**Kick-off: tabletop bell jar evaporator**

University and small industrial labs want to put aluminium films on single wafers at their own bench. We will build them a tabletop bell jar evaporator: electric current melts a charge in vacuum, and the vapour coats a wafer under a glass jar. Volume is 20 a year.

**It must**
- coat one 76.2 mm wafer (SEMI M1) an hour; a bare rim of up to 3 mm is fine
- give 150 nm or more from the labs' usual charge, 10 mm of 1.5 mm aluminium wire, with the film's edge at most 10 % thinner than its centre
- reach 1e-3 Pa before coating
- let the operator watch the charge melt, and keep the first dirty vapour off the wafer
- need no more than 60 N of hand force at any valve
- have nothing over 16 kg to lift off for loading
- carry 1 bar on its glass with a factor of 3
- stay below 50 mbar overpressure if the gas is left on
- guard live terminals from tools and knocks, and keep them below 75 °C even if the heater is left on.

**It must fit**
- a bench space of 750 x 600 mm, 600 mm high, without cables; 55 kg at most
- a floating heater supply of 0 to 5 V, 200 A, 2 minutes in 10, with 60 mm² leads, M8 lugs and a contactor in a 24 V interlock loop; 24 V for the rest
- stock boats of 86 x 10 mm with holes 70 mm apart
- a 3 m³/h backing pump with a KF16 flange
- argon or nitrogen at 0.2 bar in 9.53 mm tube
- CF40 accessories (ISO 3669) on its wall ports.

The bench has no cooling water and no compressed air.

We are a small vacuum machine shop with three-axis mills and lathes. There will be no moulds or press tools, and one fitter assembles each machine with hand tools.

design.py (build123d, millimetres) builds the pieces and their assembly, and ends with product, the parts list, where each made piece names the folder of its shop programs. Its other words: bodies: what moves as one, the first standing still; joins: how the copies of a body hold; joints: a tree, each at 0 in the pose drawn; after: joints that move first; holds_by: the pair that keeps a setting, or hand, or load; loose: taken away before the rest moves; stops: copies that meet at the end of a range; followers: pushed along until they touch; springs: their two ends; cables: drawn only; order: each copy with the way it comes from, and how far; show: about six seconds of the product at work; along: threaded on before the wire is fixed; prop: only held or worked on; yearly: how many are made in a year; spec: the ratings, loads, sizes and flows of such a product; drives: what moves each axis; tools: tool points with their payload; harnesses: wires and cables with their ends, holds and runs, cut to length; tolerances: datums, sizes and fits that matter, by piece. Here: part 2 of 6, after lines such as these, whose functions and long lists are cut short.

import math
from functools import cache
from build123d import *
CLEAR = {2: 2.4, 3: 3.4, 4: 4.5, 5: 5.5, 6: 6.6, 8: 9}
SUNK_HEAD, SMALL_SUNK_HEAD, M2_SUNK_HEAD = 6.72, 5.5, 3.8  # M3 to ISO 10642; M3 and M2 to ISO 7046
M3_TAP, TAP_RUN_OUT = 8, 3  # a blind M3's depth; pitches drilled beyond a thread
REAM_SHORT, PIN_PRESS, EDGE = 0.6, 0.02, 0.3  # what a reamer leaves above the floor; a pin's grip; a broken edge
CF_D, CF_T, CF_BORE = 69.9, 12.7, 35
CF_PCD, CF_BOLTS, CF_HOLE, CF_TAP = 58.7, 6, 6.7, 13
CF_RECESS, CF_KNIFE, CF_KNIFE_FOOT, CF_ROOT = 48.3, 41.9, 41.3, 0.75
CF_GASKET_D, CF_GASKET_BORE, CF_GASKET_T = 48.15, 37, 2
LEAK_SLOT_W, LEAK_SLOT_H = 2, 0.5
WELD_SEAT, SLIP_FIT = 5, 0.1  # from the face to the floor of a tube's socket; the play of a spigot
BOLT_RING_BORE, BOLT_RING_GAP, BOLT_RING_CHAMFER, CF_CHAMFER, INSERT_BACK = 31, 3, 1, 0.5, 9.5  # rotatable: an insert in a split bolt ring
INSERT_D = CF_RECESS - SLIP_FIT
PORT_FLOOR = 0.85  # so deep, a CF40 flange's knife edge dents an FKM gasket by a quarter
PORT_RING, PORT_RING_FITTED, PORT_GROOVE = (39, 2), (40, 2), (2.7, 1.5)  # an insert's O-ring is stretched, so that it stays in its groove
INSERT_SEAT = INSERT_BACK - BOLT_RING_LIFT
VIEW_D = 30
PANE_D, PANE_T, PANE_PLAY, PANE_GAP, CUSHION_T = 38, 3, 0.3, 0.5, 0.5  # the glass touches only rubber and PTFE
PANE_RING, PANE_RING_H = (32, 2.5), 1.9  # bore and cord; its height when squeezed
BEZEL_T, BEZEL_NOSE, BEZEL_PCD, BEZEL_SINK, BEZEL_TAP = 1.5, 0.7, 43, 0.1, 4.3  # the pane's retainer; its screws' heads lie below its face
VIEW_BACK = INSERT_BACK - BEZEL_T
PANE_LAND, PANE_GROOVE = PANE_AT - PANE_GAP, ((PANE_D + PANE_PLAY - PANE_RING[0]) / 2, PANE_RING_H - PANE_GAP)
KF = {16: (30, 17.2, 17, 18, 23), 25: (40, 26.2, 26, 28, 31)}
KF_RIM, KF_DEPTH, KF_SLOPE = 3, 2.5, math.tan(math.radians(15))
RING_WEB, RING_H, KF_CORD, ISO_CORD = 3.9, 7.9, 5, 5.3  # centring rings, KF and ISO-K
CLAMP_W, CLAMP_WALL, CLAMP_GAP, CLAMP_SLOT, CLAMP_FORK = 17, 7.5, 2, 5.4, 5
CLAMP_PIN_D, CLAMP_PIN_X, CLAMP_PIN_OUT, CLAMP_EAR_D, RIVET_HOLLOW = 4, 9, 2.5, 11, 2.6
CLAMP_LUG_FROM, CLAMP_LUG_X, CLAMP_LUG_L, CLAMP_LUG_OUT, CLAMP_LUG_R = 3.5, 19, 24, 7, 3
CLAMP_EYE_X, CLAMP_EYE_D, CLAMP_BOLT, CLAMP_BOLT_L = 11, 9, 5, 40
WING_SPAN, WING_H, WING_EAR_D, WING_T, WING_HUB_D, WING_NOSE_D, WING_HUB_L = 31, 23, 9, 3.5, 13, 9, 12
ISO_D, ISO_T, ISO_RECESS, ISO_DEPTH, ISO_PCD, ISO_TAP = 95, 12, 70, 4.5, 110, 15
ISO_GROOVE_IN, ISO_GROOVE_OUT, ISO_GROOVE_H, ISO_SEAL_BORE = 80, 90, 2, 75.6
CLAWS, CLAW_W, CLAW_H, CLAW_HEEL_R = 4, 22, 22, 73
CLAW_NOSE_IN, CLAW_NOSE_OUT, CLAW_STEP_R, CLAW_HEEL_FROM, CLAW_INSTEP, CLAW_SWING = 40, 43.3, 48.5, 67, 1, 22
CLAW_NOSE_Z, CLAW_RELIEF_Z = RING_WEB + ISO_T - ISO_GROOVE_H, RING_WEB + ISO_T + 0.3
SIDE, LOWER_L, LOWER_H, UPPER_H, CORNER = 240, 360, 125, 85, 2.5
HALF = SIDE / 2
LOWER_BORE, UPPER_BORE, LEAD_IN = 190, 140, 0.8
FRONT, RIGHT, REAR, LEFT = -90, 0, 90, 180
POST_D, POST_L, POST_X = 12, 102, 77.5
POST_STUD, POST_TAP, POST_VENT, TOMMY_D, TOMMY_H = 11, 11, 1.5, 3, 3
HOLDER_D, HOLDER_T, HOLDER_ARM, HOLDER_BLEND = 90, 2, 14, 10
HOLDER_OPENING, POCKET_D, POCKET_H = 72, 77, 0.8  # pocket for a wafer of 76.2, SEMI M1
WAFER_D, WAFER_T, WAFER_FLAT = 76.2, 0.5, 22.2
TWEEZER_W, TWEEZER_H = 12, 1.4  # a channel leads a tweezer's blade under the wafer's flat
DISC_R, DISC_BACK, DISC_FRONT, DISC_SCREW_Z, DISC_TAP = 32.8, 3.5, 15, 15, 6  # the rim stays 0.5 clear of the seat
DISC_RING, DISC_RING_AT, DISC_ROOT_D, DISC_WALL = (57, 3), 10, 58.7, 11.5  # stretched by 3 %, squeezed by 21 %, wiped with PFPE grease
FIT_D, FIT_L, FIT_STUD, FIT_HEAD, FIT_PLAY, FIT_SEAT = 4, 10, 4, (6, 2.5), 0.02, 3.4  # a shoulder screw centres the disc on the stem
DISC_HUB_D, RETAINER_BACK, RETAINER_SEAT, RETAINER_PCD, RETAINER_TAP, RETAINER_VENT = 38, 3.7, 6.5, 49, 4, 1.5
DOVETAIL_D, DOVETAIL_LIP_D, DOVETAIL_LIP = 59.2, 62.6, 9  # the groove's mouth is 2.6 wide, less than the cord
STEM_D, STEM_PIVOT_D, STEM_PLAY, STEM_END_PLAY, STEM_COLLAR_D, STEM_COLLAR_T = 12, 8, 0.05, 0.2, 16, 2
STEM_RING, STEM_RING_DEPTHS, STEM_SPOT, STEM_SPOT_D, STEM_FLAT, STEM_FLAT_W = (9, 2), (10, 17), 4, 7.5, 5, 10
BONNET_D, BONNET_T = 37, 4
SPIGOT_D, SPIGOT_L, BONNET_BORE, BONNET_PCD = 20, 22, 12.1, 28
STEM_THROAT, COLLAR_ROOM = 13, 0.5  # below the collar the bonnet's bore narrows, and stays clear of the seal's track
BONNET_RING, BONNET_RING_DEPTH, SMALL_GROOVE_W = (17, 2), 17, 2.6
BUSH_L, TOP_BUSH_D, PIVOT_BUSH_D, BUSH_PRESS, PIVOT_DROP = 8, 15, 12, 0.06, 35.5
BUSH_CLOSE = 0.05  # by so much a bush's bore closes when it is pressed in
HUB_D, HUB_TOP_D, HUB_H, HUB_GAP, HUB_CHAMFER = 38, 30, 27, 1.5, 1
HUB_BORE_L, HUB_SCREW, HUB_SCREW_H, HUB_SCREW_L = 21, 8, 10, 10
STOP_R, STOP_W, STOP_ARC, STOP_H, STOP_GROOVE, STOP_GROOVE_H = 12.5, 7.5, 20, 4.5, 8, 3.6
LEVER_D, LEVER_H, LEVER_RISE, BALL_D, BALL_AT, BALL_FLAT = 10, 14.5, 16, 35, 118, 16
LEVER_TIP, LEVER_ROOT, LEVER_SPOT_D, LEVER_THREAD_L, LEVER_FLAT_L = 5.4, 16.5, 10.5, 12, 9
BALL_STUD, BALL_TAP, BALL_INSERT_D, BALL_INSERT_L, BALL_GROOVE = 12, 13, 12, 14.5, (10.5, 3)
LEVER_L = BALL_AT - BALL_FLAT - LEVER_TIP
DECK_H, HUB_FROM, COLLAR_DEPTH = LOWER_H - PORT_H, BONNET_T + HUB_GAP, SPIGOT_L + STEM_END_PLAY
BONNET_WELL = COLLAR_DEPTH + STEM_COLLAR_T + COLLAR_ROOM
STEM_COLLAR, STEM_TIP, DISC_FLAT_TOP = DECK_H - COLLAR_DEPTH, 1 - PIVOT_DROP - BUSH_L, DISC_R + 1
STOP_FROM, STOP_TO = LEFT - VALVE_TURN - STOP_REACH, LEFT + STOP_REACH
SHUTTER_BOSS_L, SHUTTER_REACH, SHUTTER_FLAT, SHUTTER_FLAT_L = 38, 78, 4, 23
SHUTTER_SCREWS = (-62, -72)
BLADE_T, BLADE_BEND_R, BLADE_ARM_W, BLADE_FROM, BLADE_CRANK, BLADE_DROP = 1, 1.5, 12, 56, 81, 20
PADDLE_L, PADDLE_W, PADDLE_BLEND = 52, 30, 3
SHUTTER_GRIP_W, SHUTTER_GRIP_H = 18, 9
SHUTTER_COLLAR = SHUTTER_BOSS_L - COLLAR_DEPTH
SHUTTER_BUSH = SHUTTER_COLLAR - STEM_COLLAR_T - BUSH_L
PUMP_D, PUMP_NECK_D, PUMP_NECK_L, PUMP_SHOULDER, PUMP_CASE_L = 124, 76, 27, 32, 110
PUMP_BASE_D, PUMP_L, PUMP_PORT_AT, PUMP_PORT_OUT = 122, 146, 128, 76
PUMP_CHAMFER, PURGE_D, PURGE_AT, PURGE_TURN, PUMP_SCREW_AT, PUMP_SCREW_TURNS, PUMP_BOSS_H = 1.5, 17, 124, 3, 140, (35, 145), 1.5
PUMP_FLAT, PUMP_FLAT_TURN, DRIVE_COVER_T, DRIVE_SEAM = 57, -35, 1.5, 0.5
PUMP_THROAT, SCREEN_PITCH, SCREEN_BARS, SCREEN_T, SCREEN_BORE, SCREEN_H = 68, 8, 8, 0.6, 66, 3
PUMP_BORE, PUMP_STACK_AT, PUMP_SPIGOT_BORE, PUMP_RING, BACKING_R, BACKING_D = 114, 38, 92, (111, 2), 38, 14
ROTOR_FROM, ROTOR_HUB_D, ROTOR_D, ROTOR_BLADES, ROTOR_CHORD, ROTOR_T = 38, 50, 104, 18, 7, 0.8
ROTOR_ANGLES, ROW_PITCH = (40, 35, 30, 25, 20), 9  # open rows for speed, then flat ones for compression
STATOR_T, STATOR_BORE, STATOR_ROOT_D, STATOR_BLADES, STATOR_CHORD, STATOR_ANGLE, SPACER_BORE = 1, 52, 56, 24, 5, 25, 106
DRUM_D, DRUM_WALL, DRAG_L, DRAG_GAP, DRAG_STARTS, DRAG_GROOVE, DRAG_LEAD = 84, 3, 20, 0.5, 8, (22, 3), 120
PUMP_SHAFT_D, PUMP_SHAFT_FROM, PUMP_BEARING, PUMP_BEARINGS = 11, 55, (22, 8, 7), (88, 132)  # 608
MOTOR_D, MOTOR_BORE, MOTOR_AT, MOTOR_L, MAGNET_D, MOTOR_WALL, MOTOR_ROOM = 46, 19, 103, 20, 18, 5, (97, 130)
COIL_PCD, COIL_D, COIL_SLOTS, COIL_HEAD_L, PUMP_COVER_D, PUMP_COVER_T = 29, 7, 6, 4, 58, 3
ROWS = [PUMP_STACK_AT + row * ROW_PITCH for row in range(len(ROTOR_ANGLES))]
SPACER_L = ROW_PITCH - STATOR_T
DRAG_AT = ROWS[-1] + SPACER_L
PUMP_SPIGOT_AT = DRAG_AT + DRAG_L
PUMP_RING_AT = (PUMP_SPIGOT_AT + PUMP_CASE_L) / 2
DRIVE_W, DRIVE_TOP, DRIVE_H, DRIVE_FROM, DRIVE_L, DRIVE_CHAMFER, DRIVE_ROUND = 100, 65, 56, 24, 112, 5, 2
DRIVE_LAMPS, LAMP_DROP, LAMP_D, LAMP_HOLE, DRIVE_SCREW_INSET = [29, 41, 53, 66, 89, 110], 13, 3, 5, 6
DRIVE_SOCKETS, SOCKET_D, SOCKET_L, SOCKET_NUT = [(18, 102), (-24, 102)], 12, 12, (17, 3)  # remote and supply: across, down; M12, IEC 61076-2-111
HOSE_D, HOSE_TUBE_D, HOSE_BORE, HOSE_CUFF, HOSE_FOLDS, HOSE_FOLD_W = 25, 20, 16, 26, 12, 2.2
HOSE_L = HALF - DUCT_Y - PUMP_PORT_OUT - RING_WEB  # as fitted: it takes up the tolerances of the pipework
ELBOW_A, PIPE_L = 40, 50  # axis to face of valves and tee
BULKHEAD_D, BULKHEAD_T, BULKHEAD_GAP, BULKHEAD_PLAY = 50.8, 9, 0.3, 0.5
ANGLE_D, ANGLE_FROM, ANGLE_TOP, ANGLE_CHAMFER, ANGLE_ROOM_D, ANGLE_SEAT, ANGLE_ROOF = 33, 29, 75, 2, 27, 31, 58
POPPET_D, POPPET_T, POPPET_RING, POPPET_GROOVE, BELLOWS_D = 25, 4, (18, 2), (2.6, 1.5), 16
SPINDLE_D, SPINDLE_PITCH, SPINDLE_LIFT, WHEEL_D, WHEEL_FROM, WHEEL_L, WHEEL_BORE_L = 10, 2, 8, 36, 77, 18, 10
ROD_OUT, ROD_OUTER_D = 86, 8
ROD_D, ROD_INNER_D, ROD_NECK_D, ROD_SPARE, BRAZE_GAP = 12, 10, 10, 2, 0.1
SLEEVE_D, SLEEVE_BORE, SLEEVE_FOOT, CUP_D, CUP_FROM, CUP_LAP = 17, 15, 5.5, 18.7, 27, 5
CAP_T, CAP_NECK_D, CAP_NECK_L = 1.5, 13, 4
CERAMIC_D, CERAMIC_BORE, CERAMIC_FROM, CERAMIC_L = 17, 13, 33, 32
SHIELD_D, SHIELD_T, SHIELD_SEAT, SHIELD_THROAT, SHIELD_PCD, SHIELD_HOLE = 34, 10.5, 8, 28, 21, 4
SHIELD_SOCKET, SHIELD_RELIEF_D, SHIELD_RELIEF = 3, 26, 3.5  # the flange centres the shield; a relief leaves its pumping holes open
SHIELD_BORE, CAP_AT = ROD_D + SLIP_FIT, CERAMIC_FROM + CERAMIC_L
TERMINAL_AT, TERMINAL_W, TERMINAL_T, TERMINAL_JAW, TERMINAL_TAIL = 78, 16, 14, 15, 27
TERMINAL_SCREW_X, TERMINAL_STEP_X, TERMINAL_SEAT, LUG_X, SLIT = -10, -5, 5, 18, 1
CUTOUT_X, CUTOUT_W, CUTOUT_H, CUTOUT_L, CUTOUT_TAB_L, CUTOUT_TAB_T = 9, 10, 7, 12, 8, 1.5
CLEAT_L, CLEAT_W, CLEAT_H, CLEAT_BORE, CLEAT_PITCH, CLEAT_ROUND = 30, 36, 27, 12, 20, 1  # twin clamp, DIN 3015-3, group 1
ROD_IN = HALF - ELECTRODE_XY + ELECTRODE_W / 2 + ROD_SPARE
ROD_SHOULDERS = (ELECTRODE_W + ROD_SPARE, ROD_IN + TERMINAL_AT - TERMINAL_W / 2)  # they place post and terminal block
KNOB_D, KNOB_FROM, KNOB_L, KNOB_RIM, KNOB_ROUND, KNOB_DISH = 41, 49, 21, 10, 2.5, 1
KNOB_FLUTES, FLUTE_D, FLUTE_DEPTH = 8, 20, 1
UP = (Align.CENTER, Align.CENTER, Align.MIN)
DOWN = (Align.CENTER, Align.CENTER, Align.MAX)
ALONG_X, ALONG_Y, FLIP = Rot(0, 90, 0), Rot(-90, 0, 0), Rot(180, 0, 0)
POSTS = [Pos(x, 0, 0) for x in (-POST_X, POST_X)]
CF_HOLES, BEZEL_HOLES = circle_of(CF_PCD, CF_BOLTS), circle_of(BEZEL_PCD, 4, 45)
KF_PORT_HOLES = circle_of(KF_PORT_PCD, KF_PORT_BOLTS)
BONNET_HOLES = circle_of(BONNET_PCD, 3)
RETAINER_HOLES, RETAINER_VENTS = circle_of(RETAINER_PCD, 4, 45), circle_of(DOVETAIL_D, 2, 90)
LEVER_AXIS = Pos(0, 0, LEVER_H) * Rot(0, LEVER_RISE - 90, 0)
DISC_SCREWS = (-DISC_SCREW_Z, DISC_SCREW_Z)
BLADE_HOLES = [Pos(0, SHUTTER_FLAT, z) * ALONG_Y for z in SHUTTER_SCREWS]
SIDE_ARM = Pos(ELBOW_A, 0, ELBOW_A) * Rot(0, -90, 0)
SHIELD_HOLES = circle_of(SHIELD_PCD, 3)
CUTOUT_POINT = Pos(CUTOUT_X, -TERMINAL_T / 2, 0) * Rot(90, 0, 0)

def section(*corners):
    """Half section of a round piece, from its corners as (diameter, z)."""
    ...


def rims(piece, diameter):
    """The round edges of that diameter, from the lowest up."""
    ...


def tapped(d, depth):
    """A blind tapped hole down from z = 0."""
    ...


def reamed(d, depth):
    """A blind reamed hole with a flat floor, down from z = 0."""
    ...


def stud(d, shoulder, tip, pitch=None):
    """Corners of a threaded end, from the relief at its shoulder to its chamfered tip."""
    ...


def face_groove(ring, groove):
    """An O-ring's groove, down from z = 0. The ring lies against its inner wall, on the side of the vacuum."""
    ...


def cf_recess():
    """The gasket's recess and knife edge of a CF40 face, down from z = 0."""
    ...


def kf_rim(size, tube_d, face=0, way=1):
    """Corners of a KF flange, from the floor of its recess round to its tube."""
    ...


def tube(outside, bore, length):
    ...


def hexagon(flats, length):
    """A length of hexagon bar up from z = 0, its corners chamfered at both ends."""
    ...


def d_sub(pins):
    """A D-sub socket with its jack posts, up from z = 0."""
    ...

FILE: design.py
@cache
def make_holder_post():
    with BuildPart() as post:
        revolve(section((0, POST_L), (POST_D, POST_L), (POST_D, 0), *stud(6, 0, -POST_STUD), (0, -POST_STUD)), Axis.Z)
        chamfer(rims(post, POST_D), EDGE)
        with Locations((0, 0, POST_L)):
            add(tapped(6, POST_TAP), mode=Mode.SUBTRACT)
        with Locations((0, 0, TOMMY_H)):  # a cross hole takes a tommy bar and vents the stud's blind hole
            Cylinder(TOMMY_D / 2, 2 * POST_D, rotation=(90, 0, 0), mode=Mode.SUBTRACT)
            Cylinder(POST_VENT / 2, POST_STUD + TOMMY_H, align=DOWN, mode=Mode.SUBTRACT)
    return post.part


def make_substrate_holder():
    with BuildPart() as holder:
        with BuildSketch():
            Circle(HOLDER_D / 2)
            SlotCenterToCenter(2 * POST_X, HOLDER_ARM)
            fillet(vertices().filter_by(lambda v: abs(v.X) < HOLDER_D / 2), HOLDER_BLEND)
        extrude(amount=HOLDER_T)
        with Locations((0, 0, HOLDER_T)):
            CounterBoreHole(HOLDER_OPENING / 2, POCKET_D / 2, POCKET_H)
            Box(TWEEZER_W, HOLDER_D, TWEEZER_H, align=(Align.CENTER, Align.MIN, Align.MAX), mode=Mode.SUBTRACT)
            with Locations(*POSTS):
                Hole(CLEAR[6] / 2)
    return holder.part


def make_substrate():
    with BuildPart() as wafer:
        Cylinder(WAFER_D / 2, WAFER_T, align=UP)
        split(bisect_by=Plane.XZ.offset(-math.sqrt(WAFER_D**2 - WAFER_FLAT**2) / 2))
    return wafer.part


# Flanges


@cache
def cf_flange():
    """A solid CF40 flange, its sealing face on z = 0 and looking down."""
    with BuildPart() as flange:
        Cylinder(CF_D / 2, CF_T, align=UP)
        chamfer(rims(flange, CF_D), CF_CHAMFER)
        with Locations(FLIP):
            add(cf_recess(), mode=Mode.SUBTRACT)
        Box(LEAK_SLOT_W, CF_D, LEAK_SLOT_H, align=UP, mode=Mode.SUBTRACT)
        with Locations(*CF_HOLES):
            Hole(CF_HOLE / 2)
    return flange.part


def port_insert(back=INSERT_BACK):
    """The solid insert of a rotatable flange. Its flat face seats on a port's floor, and carries the O-ring."""
    with BuildPart() as insert:
        with Locations(Pos(0, 0, -PORT_FLOOR) * FLIP):
            Cylinder(INSERT_D / 2, back + PORT_FLOOR, align=DOWN)
            add(face_groove(PORT_RING_FITTED, PORT_GROOVE), mode=Mode.SUBTRACT)
        chamfer(rims(insert, INSERT_D), EDGE)
    return insert.part


def socket_flange(blank, bore, socket, floor):
    """A flange or an insert, bored, with a socket in its back for a tube."""
    back = blank.bounding_box().max.Z
    with BuildPart() as flange:
        add(blank)
        with Locations((0, 0, back)):
            CounterBoreHole(bore / 2, socket / 2, back - floor)
        chamfer(rims(flange, socket)[-1], EDGE)
    return flange.part


@cache
def make_bolt_ring_half():  # two halves press an insert into its port; their gaps admit helium for the leak test
    with BuildPart() as half:
        Cylinder(CF_D / 2, CF_T, align=UP)
        with Locations(FLIP):  # the insert's seat
            CounterBoreHole(BOLT_RING_BORE / 2, CF_RECESS / 2, INSERT_SEAT)
        chamfer(rims(half, CF_D), CF_CHAMFER)
        chamfer(rims(half, BOLT_RING_BORE)[-1], BOLT_RING_CHAMFER)
        with Locations(*CF_HOLES):
            Hole(CF_HOLE / 2)
        split(bisect_by=Plane.YZ.offset(BOLT_RING_GAP / 2))
    return half.part


@cache
def make_cf_gasket():  # flat as bought, though the knife edge dents it
    return tube(CF_GASKET_D, CF_GASKET_BORE, CF_GASKET_T)


@cache
def make_viewport_flange():
    with BuildPart() as flange:
        add(socket_flange(port_insert(VIEW_BACK), VIEW_D, PANE_D + PANE_PLAY, PANE_LAND))
        with Locations((0, 0, PANE_LAND)):
            add(face_groove(PANE_RING, PANE_GROOVE), mode=Mode.SUBTRACT)
        with Locations((0, 0, VIEW_BACK)), Locations(*BEZEL_HOLES):
            add(tapped(2, BEZEL_TAP), mode=Mode.SUBTRACT)
    return flange.part


@cache
def make_pane_retainer():  # it seats on the flange's rim, so that the bolt ring's force passes by the glass
    with BuildPart() as retainer:
        Cylinder(INSERT_D / 2, BEZEL_T, align=UP)
        Cylinder((PANE_D + PANE_PLAY - SLIP_FIT) / 2, BEZEL_NOSE, align=DOWN)
        Hole(BOLT_RING_BORE / 2)
        with Locations((0, 0, BEZEL_T)), Locations(*BEZEL_HOLES):
            CounterSinkHole(CLEAR[2] / 2, M2_SUNK_HEAD / 2 + BEZEL_SINK, counter_sink_angle=90)
    return retainer.part


def make_pane_cushion():  # between the pane and its retainer; the pocket centres it even before the O-ring is squeezed
    return tube(PANE_D, PANE_RING[0], CUSHION_T)


@cache
def make_viewport_pane():  # 1 bar stresses it to 4 MPa
    with BuildPart() as pane:
        Cylinder(PANE_D / 2, PANE_T, align=UP)
        chamfer(rims(pane, PANE_D), EDGE)
    return pane.part


@cache
def make_kf_ring(size):
    lip, seal_bore = KF[size][2:4]
    with BuildPart() as ring:
        Cylinder(lip / 2, RING_H)
        Cylinder(seal_bore / 2, RING_WEB)
        Hole(lip / 2 - 1)
    return ring.part


def make_inlet_ring():
    with BuildPart() as ring:
        Cylinder(ISO_RECESS / 2 - 0.15, RING_H)
        Cylinder(ISO_SEAL_BORE / 2, RING_WEB)
        Hole(ISO_RECESS / 2 - 1.5)
    return ring.part


def clamp_reach(size):
    """From the pipe's axis to a wing clamp's hinge pins, and to its bolt."""
    return KF[size][0] / 2 + CLAMP_WALL + CLAMP_PIN_OUT


@cache
def make_clamp_half(size):
    outside, bore, reach = KF[size][0], KF[size][4], clamp_reach(size)
    flank = [(d, RING_WEB / 2 + KF_RIM + (outside - d) / 2 * KF_SLOPE) for d in (bore, outside + 2 * CLAMP_GAP)]
    with BuildPart() as half:
        with BuildSketch():
            Circle(outside / 2 + CLAMP_WALL)
            for root in (CLAMP_PIN_X, outside / 2):  # the hinge's ear
                SlotCenterPoint(((root + CLAMP_PIN_X) / 2, reach / 2), (CLAMP_PIN_X, reach), CLAMP_EAR_D)
            with Locations((CLAMP_LUG_FROM, -reach - CLAMP_LUG_OUT)):
                RectangleRounded(CLAMP_LUG_X - CLAMP_LUG_FROM, CLAMP_LUG_L, CLAMP_LUG_R, align=Align.MIN)
            split(bisect_by=Plane.YZ.offset(CLAMP_GAP / 2))
            Circle(bore / 2, mode=Mode.SUBTRACT)
        extrude(amount=CLAMP_W / 2, both=True)
        revolve(section(*flank, *[(d, -z) for d, z in reversed(flank)]), Axis.Z, mode=Mode.SUBTRACT)
        with GridLocations(0, 2 * (reach + CLAMP_FORK), 1, 2):  # forks for link and bolt
            Box(2 * outside, 4 * CLAMP_FORK, CLAMP_SLOT, mode=Mode.SUBTRACT)
        with Locations((CLAMP_PIN_X, reach), (CLAMP_EYE_X, -reach)):
            Hole(CLAMP_PIN_D / 2)
    return half.part


@cache
def make_clamp_link():
    with BuildPart() as link:
        with BuildSketch():
            SlotCenterToCenter(2 * CLAMP_PIN_X, CLAMP_EYE_D)
            with GridLocations(2 * CLAMP_PIN_X, 0, 2, 1):
                Circle(CLAMP_PIN_D / 2, mode=Mode.SUBTRACT)
        extrude(amount=CLAMP_SLOT / 2, both=True)
    return link.part


@cache
def make_clamp_rivet():
    with BuildPart() as rivet:
        Cylinder(CLAMP_PIN_D / 2, CLAMP_W)
        with Locations((0, 0, CLAMP_W / 2), (0, 0, -CLAMP_W / 2)):
            Cylinder(RIVET_HOLLOW / 2, CLAMP_PIN_D, mode=Mode.SUBTRACT)
    return rivet.part


@cache
def make_clamp_bolt():
    with BuildPart() as bolt:
        Cylinder(CLAMP_EYE_D / 2, CLAMP_SLOT)
        with Locations(ALONG_X):
            Cylinder(CLAMP_BOLT / 2, CLAMP_BOLT_L, align=UP)
        Hole(CLAMP_PIN_D / 2)
    return bolt.part


@cache
def make_wing_nut():
    root, tip = (WING_EAR_D / 2, WING_HUB_L - WING_EAR_D / 2), ((WING_SPAN - WING_EAR_D) / 2, WING_H - WING_EAR_D / 2)
    with BuildPart() as nut:
        Cone(WING_HUB_D / 2, WING_NOSE_D / 2, WING_HUB_L, align=UP)
        with BuildSketch(Plane.XZ):
            SlotCenterPoint((Vector(root) + Vector(tip)) / 2, tip, WING_EAR_D)
            mirror(about=Plane.YZ)
        extrude(amount=WING_T / 2, both=True)
        Hole(CLAMP_BOLT / 2)
    return nut.part


# Main valve


def ball_slice(start, end):
    """Half section of a slice of the ball round the stem's middle, of which the disc's rim is a part."""
    with BuildSketch(Plane.XZ) as half:
        Circle(DISC_R)
        with Locations((0, start)):
            Rectangle(DISC_R, end - start, align=Align.MIN, mode=Mode.INTERSECT)
    return half.sketch


def make_valve_disc():
    steps = [(DISC_HUB_D, DISC_BACK), (DISC_HUB_D, RETAINER_SEAT), (DISC_ROOT_D, RETAINER_SEAT), (DISC_ROOT_D, DISC_WALL)]
    with BuildPart() as disc:
        revolve(ball_slice(DISC_WALL, DISC_FRONT), Axis.Z)
        revolve(section((0, DISC_BACK), *steps, (0, DISC_WALL)), Axis.Z)
        chamfer([rims(disc, DISC_HUB_D)[0], rims(disc, DISC_ROOT_D)[0]], EDGE)
        with Locations(*[(x, 0, DISC_BACK) for x in DISC_SCREWS]), Locations(FLIP):
            add(tapped(4, DISC_TAP), mode=Mode.SUBTRACT)
        with Locations(Pos(0, 0, DISC_BACK) * FLIP):  # the centring screw's seat
            add(reamed(FIT_D, FIT_SEAT), mode=Mode.SUBTRACT)
            add(tapped(3, FIT_SEAT + FIT_STUD), mode=Mode.SUBTRACT)
        with Locations((0, 0, RETAINER_SEAT)), Locations(*RETAINER_HOLES), Locations(FLIP):
            add(tapped(3, RETAINER_TAP), mode=Mode.SUBTRACT)
    return disc.part


def make_seal_retainer():  # screwed to the disc's back, it shuts the O-ring in a vented dovetail
    with BuildPart() as ring:
        revolve(ball_slice(RETAINER_BACK, DOVETAIL_LIP), Axis.Z)
        revolve(section((0, RETAINER_SEAT), (DOVETAIL_D, RETAINER_SEAT), (DOVETAIL_LIP_D, DOVETAIL_LIP), (0, DOVETAIL_LIP)), Axis.Z, mode=Mode.SUBTRACT)
        Hole((DISC_HUB_D + SLIP_FIT) / 2)
        with Locations((0, 0, RETAINER_BACK)), Locations(*RETAINER_HOLES), Locations(FLIP):
            CounterSinkHole(CLEAR[3] / 2, SUNK_HEAD / 2, counter_sink_angle=90)
        with Locations(*RETAINER_VENTS):
            Hole(RETAINER_VENT / 2)
    return ring.part


@cache
def stem_head():
    """What a shaft has in and above its bonnet, whose seat lies on z = 0: a collar, two O-ring grooves and a set screw's flat."""
    shaft = STEM_D - STEM_PLAY
    with BuildPart() as head:
        with Locations((0, 0, -COLLAR_DEPTH)):
            Cylinder(STEM_COLLAR_D / 2, STEM_COLLAR_T, align=DOWN)
            Cylinder(shaft / 2, COLLAR_DEPTH + HUB_FROM + HUB_BORE_L, align=UP)
        chamfer(rims(head, shaft)[-1], LEAD_IN)
        with Locations(*[(0, 0, -depth - SMALL_GROOVE_W / 2) for depth in STEM_RING_DEPTHS]):
            add(tube(STEM_COLLAR_D, STEM_RING[0], SMALL_GROOVE_W), mode=Mode.SUBTRACT)
        with Locations((0, STEM_FLAT, HUB_FROM + HUB_SCREW_H)):
            Box(STEM_D, STEM_D, STEM_FLAT_W, align=(Align.CENTER, Align.MIN, Align.CENTER), mode=Mode.SUBTRACT)
    return head.part


def make_valve_stem():  # its origin lies on the duct's axis
    shaft, pivot = STEM_D - STEM_PLAY, STEM_PIVOT_D - STEM_PLAY
    with BuildPart() as stem:
        revolve(section((0, STEM_TIP), (pivot, STEM_TIP), (pivot, -PIVOT_DROP), (shaft - 1, -PIVOT_DROP), (shaft, 1.5 - PIVOT_DROP), (shaft, STEM_COLLAR), (0, STEM_COLLAR)), Axis.Z)
        chamfer(rims(stem, pivot)[0], LEAD_IN)
        with Locations((0, 0, DECK_H)):
            add(stem_head())
        with Locations((DISC_BACK, 0, DISC_FLAT_TOP)):  # the disc's flat runs out through the pivot and vents its bush
            Box(STEM_D, STEM_D, LOWER_H, align=(Align.MIN, Align.CENTER, Align.MAX), mode=Mode.SUBTRACT)
        with Locations((-STEM_SPOT, 0, DECK_H + HUB_FROM + HUB_BORE_L)):  # the lever's tip bears on this flat
            Box(STEM_D, STEM_D, LEVER_FLAT_L, align=(Align.MAX, Align.CENTER, Align.MAX), mode=Mode.SUBTRACT)
        with Locations(*[Pos(-STEM_D / 2, 0, z) * Rot(0, -90, 0) for z in DISC_SCREWS]):
            CounterBoreHole(CLEAR[4] / 2, STEM_SPOT_D / 2, STEM_D / 2 - STEM_SPOT, STEM_D)
        with Locations(Pos(-STEM_D / 2, 0, 0) * Rot(0, -90, 0)):  # reamed for the centring screw
            CounterBoreHole(FIT_D / 2, STEM_SPOT_D / 2, STEM_D / 2 - STEM_SPOT, STEM_D)
    return stem.part


def stop_arc(start, end, width):
    with BuildSketch() as arc:
        with BuildLine(mode=Mode.PRIVATE):
            track = CenterArc((0, 0), STOP_R, start, end - start)
        SlotArc(track, width)
    return arc.sketch


def stop_lug():
    return stop_arc(LEFT - STOP_ARC / 2, LEFT + STOP_ARC / 2, STOP_W)


@cache
def make_valve_bonnet():
    spigot = SPIGOT_D - STEM_PLAY
    with BuildPart() as bonnet:
        Cylinder(BONNET_D / 2, BONNET_T, align=UP)
        Cylinder(spigot / 2, SPIGOT_L, align=DOWN)
        with Locations((0, 0, BONNET_T)):
            CounterBoreHole(BONNET_BORE / 2, TOP_BUSH_D / 2, BUSH_L)
        chamfer([rims(bonnet, spigot)[0], rims(bonnet, BONNET_BORE)[0]], LEAD_IN)
        chamfer([rims(bonnet, BONNET_D)[-1], rims(bonnet, TOP_BUSH_D)[-1]], EDGE)
        with Locations((0, 0, -BONNET_RING_DEPTH - SMALL_GROOVE_W / 2)):
            add(tube(BONNET_D, BONNET_RING[0], SMALL_GROOVE_W), mode=Mode.SUBTRACT)
        with Locations((0, 0, BONNET_T)), Locations(*BONNET_HOLES):
            CounterSinkHole(CLEAR[3] / 2, SUNK_HEAD / 2, BONNET_T, 90)
        extrude(Pos(0, 0, BONNET_T) * stop_lug(), STOP_H, dir=(0, 0, 1))
    return bonnet.part


def stem_bush(seat, bore):
    """A plain bush whose lower end leads it into its seat."""
    outside = seat + BUSH_PRESS
    with BuildPart() as bush:
        revolve(section((bore, 0), (outside - 0.8, 0), (outside, 1), (outside, BUSH_L), (bore, BUSH_L)), Axis.Z)
        chamfer(rims(bush, bore), EDGE)
    return bush.part


@cache
def make_top_bush():
    return stem_bush(TOP_BUSH_D, STEM_D + BUSH_CLOSE)


def make_pivot_bush():
    return stem_bush(PIVOT_BUSH_D, STEM_PIVOT_D + BUSH_CLOSE)


def stem_hub(top_d):
    """A hub with the stem's seat, its set screw and the stop's groove."""
    with BuildPart() as hub:
        revolve(section((0, 0), (HUB_D, 0), (top_d, HUB_H), (0, HUB_H)), Axis.Z)
        chamfer(rims(hub, top_d)[-1], HUB_CHAMFER)
        with Locations(FLIP):
            add(reamed(STEM_D, HUB_BORE_L), mode=Mode.SUBTRACT)
        extrude(stop_arc(STOP_FROM, STOP_TO, STOP_GROOVE), STOP_GROOVE_H, dir=(0, 0, 1), mode=Mode.SUBTRACT)  # its ends meet the bonnet's lug
        with Locations(Pos(0, 0, HUB_SCREW_H) * ALONG_Y):
            Cylinder(HUB_SCREW / 2, HUB_D, align=UP, mode=Mode.SUBTRACT)  # M8
    return hub.part


def make_lever_hub():
    with BuildPart() as hub:
        add(stem_hub(HUB_TOP_D))
        with Locations(LEVER_AXIS * Pos(0, 0, LEVER_ROOT)):
            Cylinder(LEVER_SPOT_D / 2, HUB_D / 2, align=UP, mode=Mode.SUBTRACT)
            Cylinder(LEVER_D / 2, LEVER_ROOT, align=DOWN, mode=Mode.SUBTRACT)  # M10 x 1
    return hub.part


def make_lever_rod():  # it is screwed into the hub until it bears on the stem; both its threads get thread lock
    top = LEVER_L + BALL_STUD
    with BuildPart() as rod:
        revolve(section((0, 0), (LEVER_D, 0), (LEVER_D, LEVER_L), *stud(8, LEVER_L, top), (0, top)), Axis.Z)
        chamfer(rims(rod, LEVER_D)[0], LEAD_IN)
    return rod.part


def make_ball_insert():  # moulded into the ball, which fills its groove
    with BuildPart() as insert:
        Cylinder(BALL_INSERT_D / 2, BALL_INSERT_L, align=UP)
        Cylinder(4, BALL_TAP, align=UP, mode=Mode.SUBTRACT)  # M8
        with Locations((0, 0, BALL_TAP / 2)):
            add(tube(BALL_D, *BALL_GROOVE), mode=Mode.SUBTRACT)
    return insert.part


def make_ball_knob():
    with BuildPart() as ball:
        with Locations((0, 0, BALL_FLAT)):
            Sphere(BALL_D / 2)
        split(bisect_by=Plane.XY)
        add(make_ball_insert(), mode=Mode.SUBTRACT)
        Cylinder(4, BALL_TAP, align=UP, mode=Mode.SUBTRACT)
    return ball.part


# Source shutter: it covers the boat while the charge melts and outgasses, and swings aside to coat


def make_shutter_housing():
    with BuildPart() as housing:
        add(cf_flange())
        with Locations((0, 0, SHUTTER_BOSS_L)):
            Cylinder(BONNET_D / 2, SHUTTER_BOSS_L - CF_T, align=DOWN)
            CounterBoreHole(STEM_THROAT / 2, TOP_BUSH_D / 2, SHUTTER_BOSS_L - SHUTTER_BUSH)
            Hole(SPIGOT_D / 2, BONNET_WELL)
            with Locations(*BONNET_HOLES):
                add(tapped(3, M3_TAP), mode=Mode.SUBTRACT)
        chamfer(rims(housing, SPIGOT_D)[-1], LEAD_IN)
        chamfer([rims(housing, BONNET_D)[-1], rims(housing, TOP_BUSH_D)[-1]], EDGE)
    return housing.part


def make_shutter_shaft():  # air pressure holds its collar on the inner bush
    shaft = STEM_D - STEM_PLAY
    with BuildPart() as spindle:
        with Locations((0, 0, SHUTTER_COLLAR)):
            Cylinder(shaft / 2, SHUTTER_COLLAR + SHUTTER_REACH, align=DOWN)
        chamfer(rims(spindle, shaft)[0], LEAD_IN)
        with Locations((0, 0, SHUTTER_BOSS_L)):
            add(stem_head())
        with Locations((0, SHUTTER_FLAT, -SHUTTER_REACH)):
            Box(STEM_D, STEM_D, SHUTTER_FLAT_L, align=(Align.CENTER, Align.MIN, Align.MIN), mode=Mode.SUBTRACT)
        with Locations(*BLADE_HOLES):
            Hole(2)  # M4
    return spindle.part


def blade_outline(allowance=0):
    """The blade seen from above, along x from the wall; in the flat, the crank's allowance makes it longer."""
    with BuildSketch() as outline:
        with Locations((HALF + allowance, 0)):
            SlotOverall(PADDLE_L, PADDLE_W)
            RectangleRounded(HALF + allowance - BLADE_FROM, BLADE_ARM_W, BLADE_T, align=(Align.MAX, Align.CENTER))
        fillet(vertices().sort_by_distance((HALF + allowance - PADDLE_L / 2, 0))[:2], PADDLE_BLEND)
    return outline.sketch


def make_shutter_blade():  # the shaft's axis runs along x
    tab, paddle = SHUTTER_FLAT + BLADE_T / 2, -BLADE_DROP
    with BuildPart() as blade:
        with BuildLine(Plane.XZ) as crank:
            FilletPolyline((BLADE_FROM, tab), (BLADE_CRANK, tab), (BLADE_CRANK, paddle), (HALF + PADDLE_L, paddle), radius=BLADE_BEND_R + BLADE_T / 2)
        with BuildSketch(Plane.YZ.offset(BLADE_FROM)), Locations((0, tab)):
            Rectangle(2 * PADDLE_W, BLADE_T)
        sweep(path=crank.line)
        extrude(blade_outline(), 2 * BLADE_DROP, both=True, mode=Mode.INTERSECT)
        with Locations(*[(-z, 0) for z in SHUTTER_SCREWS]):
            Hole(CLEAR[4] / 2)
    return blade.part


def make_shutter_knob():  # its grip lies as the paddle does
    with BuildPart() as knob:
        add(stem_hub(HUB_D))
        with Locations((0, 0, HUB_H)), GridLocations(0, SHUTTER_GRIP_W + HUB_D, 1, 2):
            Box(HUB_D, HUB_D, SHUTTER_GRIP_H, align=DOWN, mode=Mode.SUBTRACT)
    return knob.part


# Turbo pump and foreline


def make_pump_claw():  # it bears on heel and nose only; its origin lies on its screw's axis, on the block
    nose = [(CLAW_NOSE_IN, CLAW_NOSE_Z), (CLAW_NOSE_OUT, CLAW_NOSE_Z), (CLAW_NOSE_OUT, CLAW_RELIEF_Z), (CLAW_STEP_R, CLAW_RELIEF_Z)]
    corners = [(CLAW_STEP_R, CLAW_INSTEP), (CLAW_HEEL_FROM, CLAW_INSTEP), (CLAW_HEEL_FROM, 0), (CLAW_HEEL_R, 0), (CLAW_HEEL_R, CLAW_H), (CLAW_NOSE_IN, CLAW_H), *nose]
    with BuildPart() as claw:
        with BuildSketch(Plane.XZ):
            Polygon(*[(r - ISO_PCD / 2, z) for r, z in corners], align=None)
        extrude(amount=CLAW_W / 2, both=True)
        with BuildSketch():  # an open slot: the claw slides along the seated pump's groove and under its slack screw, the way the rotor turns
            with BuildLine(mode=Mode.PRIVATE):
                track = CenterArc((-ISO_PCD / 2, 0), ISO_PCD / 2, 0, CLAW_SWING)
            SlotArc(track, CLEAR[8])
        extrude(amount=CLAW_H, mode=Mode.SUBTRACT)
    return claw.part


def make_pump_case():
    floor = ISO_T - ISO_GROOVE_H
    flange = [(PUMP_THROAT, ISO_DEPTH), (ISO_RECESS, ISO_DEPTH), (ISO_RECESS, 0), (ISO_D, 0), (ISO_D, ISO_T), (ISO_GROOVE_OUT, ISO_T), (ISO_GROOVE_OUT, floor), (ISO_GROOVE_IN, floor), (ISO_GROOVE_IN, ISO_T)]
    shell = [(PUMP_NECK_D, ISO_T), (PUMP_NECK_D, PUMP_NECK_L), (PUMP_D, PUMP_SHOULDER), (PUMP_D, PUMP_CASE_L), (PUMP_BORE, PUMP_CASE_L), (PUMP_BORE, PUMP_STACK_AT), (PUMP_THROAT, PUMP_SHOULDER)]
    with BuildPart() as case:
        revolve(section(*flange, *shell), Axis.Z)
        chamfer(rims(case, PUMP_D), LEAD_IN)
    return case.part


def make_pump_screen():
    with BuildPart() as screen:
        with BuildSketch():
            with GridLocations(SCREEN_PITCH, 0, SCREEN_BARS, 1):
                Rectangle(SCREEN_T, PUMP_THROAT)
            with GridLocations(0, SCREEN_PITCH, 1, SCREEN_BARS):
                Rectangle(PUMP_THROAT, SCREEN_T)
            Circle((PUMP_THROAT + SCREEN_BORE) / 4, mode=Mode.INTERSECT)
        extrude(amount=SCREEN_T)
        add(tube(PUMP_THROAT, SCREEN_BORE, SCREEN_H))
    return screen.part

def make_pump_base():
    outlet, post, seat = Pos(-PUMP_PORT_OUT, 0, PUMP_PORT_AT) * ALONG_X, MOTOR_D + 2 * MOTOR_WALL, PUMP_BEARING[0]
    spigot = [(PUMP_SPIGOT_BORE, PUMP_CASE_L), (PUMP_SPIGOT_BORE, PUMP_SPIGOT_AT), (PUMP_BORE, PUMP_SPIGOT_AT), (PUMP_BORE, PUMP_CASE_L)]  # it clamps the stack
    inside = [(PUMP_COVER_D, PUMP_L), (PUMP_COVER_D, PUMP_L - PUMP_COVER_T), (MOTOR_D, PUMP_L - PUMP_COVER_T), (MOTOR_D, MOTOR_ROOM[0]), (seat, MOTOR_ROOM[0]), (seat, PUMP_BEARINGS[0])]
    with BuildPart() as base:
        revolve(section((post, PUMP_BEARINGS[0]), (post, PUMP_CASE_L), *spigot, (PUMP_BASE_D, PUMP_CASE_L), (PUMP_BASE_D, PUMP_L), *inside), Axis.Z)
        chamfer(rims(base, PUMP_BASE_D)[-1], PUMP_CHAMFER)
        with Locations((0, 0, PUMP_RING_AT - SMALL_GROOVE_W / 2)):
            add(tube(PUMP_D, PUMP_RING[0], SMALL_GROOVE_W), mode=Mode.SUBTRACT)
        with Locations(Rot(0, 0, PUMP_FLAT_TURN) * Pos(PUMP_FLAT, 0, PUMP_CASE_L)):  # a flat below the purge port
            Box(PUMP_D, PUMP_D, PUMP_L, align=(Align.MIN, Align.CENTER, Align.MIN), mode=Mode.SUBTRACT)
        with Locations((0, -DRIVE_TOP, PUMP_CASE_L)):  # the controller's pad
            Box(DRIVE_W / 2, DRIVE_TOP - BACKING_R, DRIVE_FROM + DRIVE_L - PUMP_CASE_L, align=(Align.CENTER, Align.MIN, Align.MIN))
        stub = PUMP_PORT_OUT - PUMP_SPIGOT_BORE / 2
        revolve(outlet * section((0, KF_DEPTH), *kf_rim(16, HOSE_TUBE_D), (HOSE_TUBE_D, stub), (0, stub)), Axis((0, 0, PUMP_PORT_AT), (1, 0, 0)))
        with Locations(outlet):  # backing channel
            Cylinder(HOSE_BORE / 2, PUMP_PORT_OUT - BACKING_R + BACKING_D / 4, align=UP, mode=Mode.SUBTRACT)
        with Locations((-BACKING_R, 0, PUMP_CASE_L)):
            Cylinder(BACKING_D / 2, PUMP_PORT_AT - PUMP_CASE_L, align=UP, mode=Mode.SUBTRACT)
        with Locations(Rot(0, 0, PURGE_TURN) * Pos(PUMP_BASE_D / 2 + PUMP_BOSS_H, 0, PURGE_AT) * ALONG_X):  # plugged purge port
            Cylinder(PURGE_D / 2, 2 * PUMP_BOSS_H, align=DOWN)
            add(make_cap_screw(8, 4))
        with Locations(*[Rot(0, 0, turn) * Pos(PUMP_BASE_D / 2 - PUMP_BOSS_H, 0, PUMP_SCREW_AT) * ALONG_X for turn in PUMP_SCREW_TURNS]):
            add(make_cap_screw(4, 4))
    return base.part


def make_pump_cover():  # it carries the outer bearing
    seat, journal, width = PUMP_BEARING
    floor, rim = PUMP_BEARINGS[1] + width, PUMP_L - PUMP_COVER_T
    inside = [(seat, MOTOR_ROOM[1]), (seat, floor), (2 * journal, floor), (2 * journal, rim), (0, rim)]
    with BuildPart() as cover:
        revolve(section((0, PUMP_L), (PUMP_COVER_D, PUMP_L), (PUMP_COVER_D, rim), (MOTOR_D, rim), (MOTOR_D, MOTOR_ROOM[1]), *inside), Axis.Z)
    return cover.part


def make_pump_rotor():  # five bladed rows, then the drum of the drag stage
    inner, web, journal = DRUM_D - 2 * DRUM_WALL, DRAG_AT + DRUM_WALL, PUMP_BEARING[1]
    drum = [(DRUM_D, DRAG_AT), (DRUM_D, PUMP_SPIGOT_AT), (inner, PUMP_SPIGOT_AT), (inner, web)]
    with BuildPart() as rotor:
        revolve(section((0, ROTOR_FROM), (ROTOR_HUB_D, ROTOR_FROM), (ROTOR_HUB_D, DRAG_AT), *drum, (journal, web), (journal, PUMP_SHAFT_FROM), (0, PUMP_SHAFT_FROM)), Axis.Z)
        for row, angle in zip(ROWS, ROTOR_ANGLES):
            with Locations((0, 0, row + SPACER_L / 2)), PolarLocations(ROTOR_D / 2, ROTOR_BLADES):
                Box((ROTOR_D - ROTOR_HUB_D) / 2 + ROTOR_T, ROTOR_CHORD, ROTOR_T, rotation=(-angle, 0, 0), align=(Align.MAX, Align.CENTER, Align.CENTER))
    return rotor.part


@cache
def make_pump_stator():  # a split disc between two rows of the rotor, its halves as one
    with BuildPart() as stator:
        add(tube(PUMP_BORE, ROTOR_D, STATOR_T))
        add(tube(STATOR_ROOT_D, STATOR_BORE, STATOR_T))
        with Locations((0, 0, STATOR_T / 2)), PolarLocations((ROTOR_D + STATOR_ROOT_D) / 4, STATOR_BLADES):
            Box((ROTOR_D - STATOR_ROOT_D) / 2 + STATOR_T, STATOR_CHORD, STATOR_T / 2, rotation=(STATOR_ANGLE, 0, 0))
    return stator.part


@cache
def make_pump_spacer():
    return tube(PUMP_BORE, SPACER_BORE, SPACER_L)


def make_pump_drag_stage():  # the drum drags the gas along these grooves to the backing channel
    bore, (width, depth) = DRUM_D + 2 * DRAG_GAP, DRAG_GROOVE
    with BuildPart() as groove:
        with BuildLine() as track:
            Helix(DRAG_LEAD, DRAG_L + 2 * depth, bore / 2)
        with BuildSketch(), Locations((bore / 2, 0)):
            Ellipse(depth, width / 2)
        sweep(path=track.line, is_frenet=True)
    with BuildPart() as stage:
        add(tube(PUMP_BORE, bore, DRAG_L))
        with Locations((0, 0, -depth)), PolarLocations(0, DRAG_STARTS):
            add(groove.part, mode=Mode.SUBTRACT)
    return stage.part


def make_pump_shaft():
    _, journal, width = PUMP_BEARING
    with BuildPart() as shaft:
        with Locations((0, 0, PUMP_SHAFT_FROM)):
            Cylinder(journal / 2, PUMP_BEARINGS[1] + width - PUMP_SHAFT_FROM, align=UP)
        with Locations((0, 0, PUMP_BEARINGS[1])):
            Cylinder(PUMP_SHAFT_D / 2, PUMP_BEARINGS[1] - PUMP_BEARINGS[0] - width, align=DOWN)
    return shaft.part


def make_pump_magnet():
    return tube(MAGNET_D, PUMP_SHAFT_D, MOTOR_L)


def make_pump_motor():  # its laminations as one
    with BuildPart() as core:
        add(tube(MOTOR_D, MOTOR_BORE, MOTOR_L))
        with PolarLocations(COIL_PCD / 2, COIL_SLOTS):
            Hole(COIL_D / 2)
    return core.part


def make_pump_winding():
    with BuildPart() as winding:
        with PolarLocations(COIL_PCD / 2, COIL_SLOTS):
            Cylinder(COIL_D / 2, MOTOR_L, align=UP)
        with Locations((0, 0, -COIL_HEAD_L), (0, 0, MOTOR_L)):
            add(tube(MOTOR_D - 2, MOTOR_BORE + 2, COIL_HEAD_L))
    return winding.part


def make_pump_bearing():
    seat, journal, width = PUMP_BEARING
    return tube(seat, journal + STEM_PLAY, width)


def make_pump_controller():
    middle, lamp_line = -DRIVE_TOP - DRIVE_H / 2, -DRIVE_TOP - LAMP_DROP
    with BuildPart() as box:
        with BuildSketch(Plane.XY.offset(DRIVE_FROM)) as profile:
            with Locations((0, middle)):
                Rectangle(DRIVE_W, DRIVE_H)
            chamfer(vertices().group_by(Axis.Y)[-1], DRIVE_CHAMFER)
            fillet(vertices().group_by(Axis.Y)[0], DRIVE_ROUND)
        extrude(amount=DRIVE_L)
        with BuildSketch(*[Plane.XY.offset(DRIVE_FROM + z) for z in (DRIVE_COVER_T, DRIVE_L - DRIVE_COVER_T)]):  # the end covers' seams
            add(profile.sketch_local)
            offset(amount=-DRIVE_SEAM, mode=Mode.SUBTRACT)
        extrude(amount=DRIVE_SEAM / 2, both=True, mode=Mode.SUBTRACT)
        with Locations(*[Pos(DRIVE_W / 2, lamp_line, z) * ALONG_X for z in DRIVE_LAMPS]):  # lamps and keys in their holes
            Cylinder(LAMP_HOLE / 2, LAMP_D, mode=Mode.SUBTRACT)
            Cylinder(LAMP_D / 2, LAMP_D)
        with Locations(Pos(DRIVE_W / 2, lamp_line, DRIVE_FROM + DRIVE_L - DRIVE_SCREW_INSET) * ALONG_X):
            add(make_pan_screw(3, 2))
        with Locations(Pos(0, middle, DRIVE_FROM) * FLIP), GridLocations(DRIVE_W - 2 * DRIVE_SCREW_INSET, DRIVE_H - 2 * DRIVE_SCREW_INSET, 2, 2):
            add(make_pan_screw(3, 2))
        remote, supply = [Pos(across, -down, DRIVE_FROM) * FLIP for across, down in DRIVE_SOCKETS]
        with Locations(remote):
            add(d_sub(15))
        with Locations(supply):
            add(hexagon(*SOCKET_NUT))
            Cylinder(SOCKET_D / 2, SOCKET_L, align=UP)
    return box.part


def kf_pipe(length):
    """A straight pipe with a KF16 flange at each end."""
    with BuildPart() as pipe:
        revolve(section((HOSE_BORE, KF_DEPTH), *kf_rim(16, HOSE_TUBE_D), *reversed(kf_rim(16, HOSE_TUBE_D, length, -1)), (HOSE_BORE, length - KF_DEPTH)), Axis.Z)
    return pipe.part


def kf_arm():
    """A solid arm of a valve or a tee, from its KF16 flange on z = 0 to where the axes meet."""
    with BuildPart() as arm:
        revolve(section((0, KF_DEPTH), *kf_rim(16, HOSE_TUBE_D), (HOSE_TUBE_D, ELBOW_A), (0, ELBOW_A)), Axis.Z)
    return arm.part


def make_foreline_hose():
    step = (HOSE_L - 2 * HOSE_CUFF) / HOSE_FOLDS
    with BuildPart() as hose:
        add(kf_pipe(HOSE_L))
        with BuildSketch(Plane.XZ):
            with Locations(((HOSE_D - step) / 2, HOSE_L / 2)), GridLocations(0, step, 1, HOSE_FOLDS):
                SlotOverall(step, HOSE_FOLD_W)
        revolve(axis=Axis.Z)
    return hose.part


def make_roughing_pipe():
    return kf_pipe(PIPE_L)


def make_backing_tee():
    with BuildPart() as tee:
        add(kf_pipe(2 * ELBOW_A))
        with Locations(SIDE_ARM):
            add(kf_arm())
            Cylinder(HOSE_BORE / 2, ELBOW_A, align=UP, mode=Mode.SUBTRACT)
        Hole(HOSE_BORE / 2)
    return tee.part


@cache
def make_angle_valve_body():
    with BuildPart() as body:
        with Locations((0, 0, ANGLE_FROM)):
            Cylinder(ANGLE_D / 2, ANGLE_TOP - ANGLE_FROM, align=UP)
        chamfer(rims(body, ANGLE_D), ANGLE_CHAMFER)
        with Locations(Pos(), SIDE_ARM):
            add(kf_arm())
            Cylinder(HOSE_BORE / 2, ANGLE_SEAT, align=UP, mode=Mode.SUBTRACT)
        with Locations((0, 0, ANGLE_SEAT)):
            Cylinder(ANGLE_ROOM_D / 2, ANGLE_ROOF - ANGLE_SEAT, align=UP, mode=Mode.SUBTRACT)
        Hole(SPINDLE_D / 2)
    return body.part


@cache
def make_angle_valve_spindle():  # poppet, bellows and screw as one
    back, stop, top = ANGLE_SEAT + POPPET_T, ANGLE_ROOF - SPINDLE_LIFT, WHEEL_FROM + WHEEL_BORE_L
    with BuildPart() as spindle:
        revolve(section((0, ANGLE_SEAT), (POPPET_D, ANGLE_SEAT), (POPPET_D, back), (BELLOWS_D, back), (BELLOWS_D, stop), (SPINDLE_D, stop), (SPINDLE_D, top), (0, top)), Axis.Z)
        with Locations(Pos(0, 0, ANGLE_SEAT) * FLIP):
            add(face_groove(POPPET_RING, POPPET_GROOVE), mode=Mode.SUBTRACT)
    return spindle.part


@cache
def make_angle_valve_knob():
    with BuildPart() as knob:
        Cylinder(WHEEL_D / 2, WHEEL_L, align=UP)
        fillet(rims(knob, WHEEL_D), KNOB_ROUND)
        with PolarLocations((WHEEL_D + FLUTE_D) / 2 - FLUTE_DEPTH, KNOB_FLUTES):
            Hole(FLUTE_D / 2)
        Cylinder(SPINDLE_D / 2, WHEEL_BORE_L, align=UP, mode=Mode.SUBTRACT)
    return knob.part


@cache
def make_bulkhead_clamp_half():  # two of them press a KF16 flange to the wall
    outside, bore, top = KF[16][0], KF[16][4], BULKHEAD_GAP + BULKHEAD_T
    flank = [(d, RING_WEB + KF_RIM + (outside - d) / 2 * KF_SLOPE) for d in (bore, outside + BULKHEAD_PLAY)]
    with BuildPart() as half:
        revolve(section(*flank, (outside + BULKHEAD_PLAY, BULKHEAD_GAP), (BULKHEAD_D, BULKHEAD_GAP), (BULKHEAD_D, top), (bore, top)), Axis.Z)
        with Locations(*KF_PORT_HOLES):
            Hole(CLEAR[5] / 2)
        split(bisect_by=Plane.YZ.offset(BULKHEAD_PLAY))
    return half.part


# Feedthroughs, guards and source


def make_feedthrough_flange():
    with BuildPart() as flange:
        add(socket_flange(port_insert(), SLEEVE_BORE, SLEEVE_D, SLEEVE_FOOT))
        with Locations(Pos(0, 0, -PORT_FLOOR) * FLIP):  # the vapour shield's socket
            CounterBoreHole(SHIELD_RELIEF_D / 2, (SHIELD_D + SLIP_FIT) / 2, PORT_FLOOR + SHIELD_SOCKET, PORT_FLOOR + SHIELD_RELIEF)
    return flange.part


def make_feedthrough_sleeve():
    lip, outside, cup = CERAMIC_FROM + CUP_LAP, SLEEVE_D - BRAZE_GAP, CERAMIC_D + BRAZE_GAP
    skin = [(outside, SLEEVE_FOOT), (outside, CUP_FROM), (CUP_D, CUP_FROM + 1), (CUP_D, lip)]
    with BuildPart() as sleeve:
        revolve(section(*skin, (cup, lip), (cup, CERAMIC_FROM), (SLEEVE_BORE, CERAMIC_FROM), (SLEEVE_BORE, SLEEVE_FOOT)), Axis.Z)
        chamfer(rims(sleeve, outside)[0], EDGE)
    return sleeve.part


def make_feedthrough_insulator():
    with BuildPart() as insulator:
        add(tube(CERAMIC_D, CERAMIC_BORE, CERAMIC_L))
        chamfer(rims(insulator, CERAMIC_D), EDGE)
    return insulator.part


def make_feedthrough_cap():  # its origin lies on the insulator's end
    cup, bore = CERAMIC_D + BRAZE_GAP, ROD_NECK_D + BRAZE_GAP
    with BuildPart() as cap:
        revolve(section((bore, 0), (cup, 0), (cup, -CUP_LAP), (CUP_D, -CUP_LAP), (CUP_D, CAP_T - 1), (CUP_D - 2, CAP_T), (CAP_NECK_D, CAP_T), (CAP_NECK_D, CAP_NECK_L), (bore, CAP_NECK_L)), Axis.Z)
    return cap.part


def make_feedthrough_rod():  # brazing leaves it soft, so it is thicker than the current asks
    (inner, outer), end = ROD_SHOULDERS, ROD_IN + ROD_OUT
    neck = [(ROD_D, ROD_IN + CAP_AT), (ROD_NECK_D, ROD_IN + CAP_AT), (ROD_NECK_D, outer)]  # its shoulder seats inside the cap
    with BuildPart() as rod:
        revolve(section((0, 0), (ROD_INNER_D, 0), (ROD_INNER_D, inner), (ROD_D, inner), *neck, (ROD_OUTER_D, outer), (ROD_OUTER_D, end), (0, end)), Axis.Z)
        chamfer([rims(rod, ROD_INNER_D)[0], rims(rod, ROD_OUTER_D)[-1]], LEAD_IN)
        chamfer(rims(rod, ROD_D), EDGE)
    return rod.part


def make_vapour_shield():  # it centres the rod in the flange, in the furnace and after, and keeps metal vapour off the insulator
    with BuildPart() as shield:
        add(tube(SHIELD_D, SHIELD_BORE, SHIELD_T))
        chamfer(shield.edges().filter_by(GeomType.CIRCLE), EDGE)
        with Locations(*SHIELD_HOLES):
            Hole(SHIELD_HOLE / 2)
    return shield.part


def make_terminal_block():  # the rod runs along z, the screws along y
    with BuildPart() as block:
        with Locations(((TERMINAL_TAIL - TERMINAL_JAW) / 2, 0)):
            Box(TERMINAL_TAIL + TERMINAL_JAW, TERMINAL_T, TERMINAL_W)
        Hole(ROD_OUTER_D / 2)
        Box(TERMINAL_JAW, SLIT, TERMINAL_W, align=(Align.MAX, Align.CENTER, Align.CENTER), mode=Mode.SUBTRACT)
        with Locations((TERMINAL_STEP_X, TERMINAL_SEAT)):  # the upper jaw is stepped down for its screw's head
            Box(TERMINAL_JAW, TERMINAL_T, TERMINAL_W, align=(Align.MAX, Align.MIN, Align.CENTER), mode=Mode.SUBTRACT)
        with Locations(Pos(TERMINAL_SCREW_X, 0, 0) * ALONG_Y):
            Cylinder(CLEAR[4] / 2, TERMINAL_T, align=UP, mode=Mode.SUBTRACT)
            Hole(2)  # M4
        with Locations(Pos(LUG_X, 0, 0) * ALONG_Y):
            Hole(4)  # M8
        with Locations(CUTOUT_POINT):  # for the cut-out
            add(tapped(3, M3_TAP), mode=Mode.SUBTRACT)
    return block.part


def make_cut_out():  # its origin lies under its tab's hole
    with BuildPart() as switch:
        Box(CUTOUT_TAB_L, CUTOUT_W, CUTOUT_TAB_T, align=UP)
        with Locations((-CUTOUT_TAB_L / 2, 0)):
            Box(CUTOUT_L, CUTOUT_W, CUTOUT_H, align=(Align.MAX, Align.CENTER, Align.MIN))
        Hole(CLEAR[3] / 2)
    return switch.part


@cache
def make_lead_clamp_half():  # the leads run along x
    with BuildPart() as half:
        with BuildSketch(Plane.YZ):
            Rectangle(CLEAT_W, CLEAT_H)
            with GridLocations(CLEAT_PITCH, 0, 2, 1):
                Circle(CLEAT_BORE / 2, mode=Mode.SUBTRACT)
        extrude(amount=CLEAT_L / 2, both=True)
        fillet(rims(half, CLEAT_BORE), CLEAT_ROUND)
        split(bisect_by=Plane.XY)
        Hole(CLEAR[6] / 2)
    return half.part
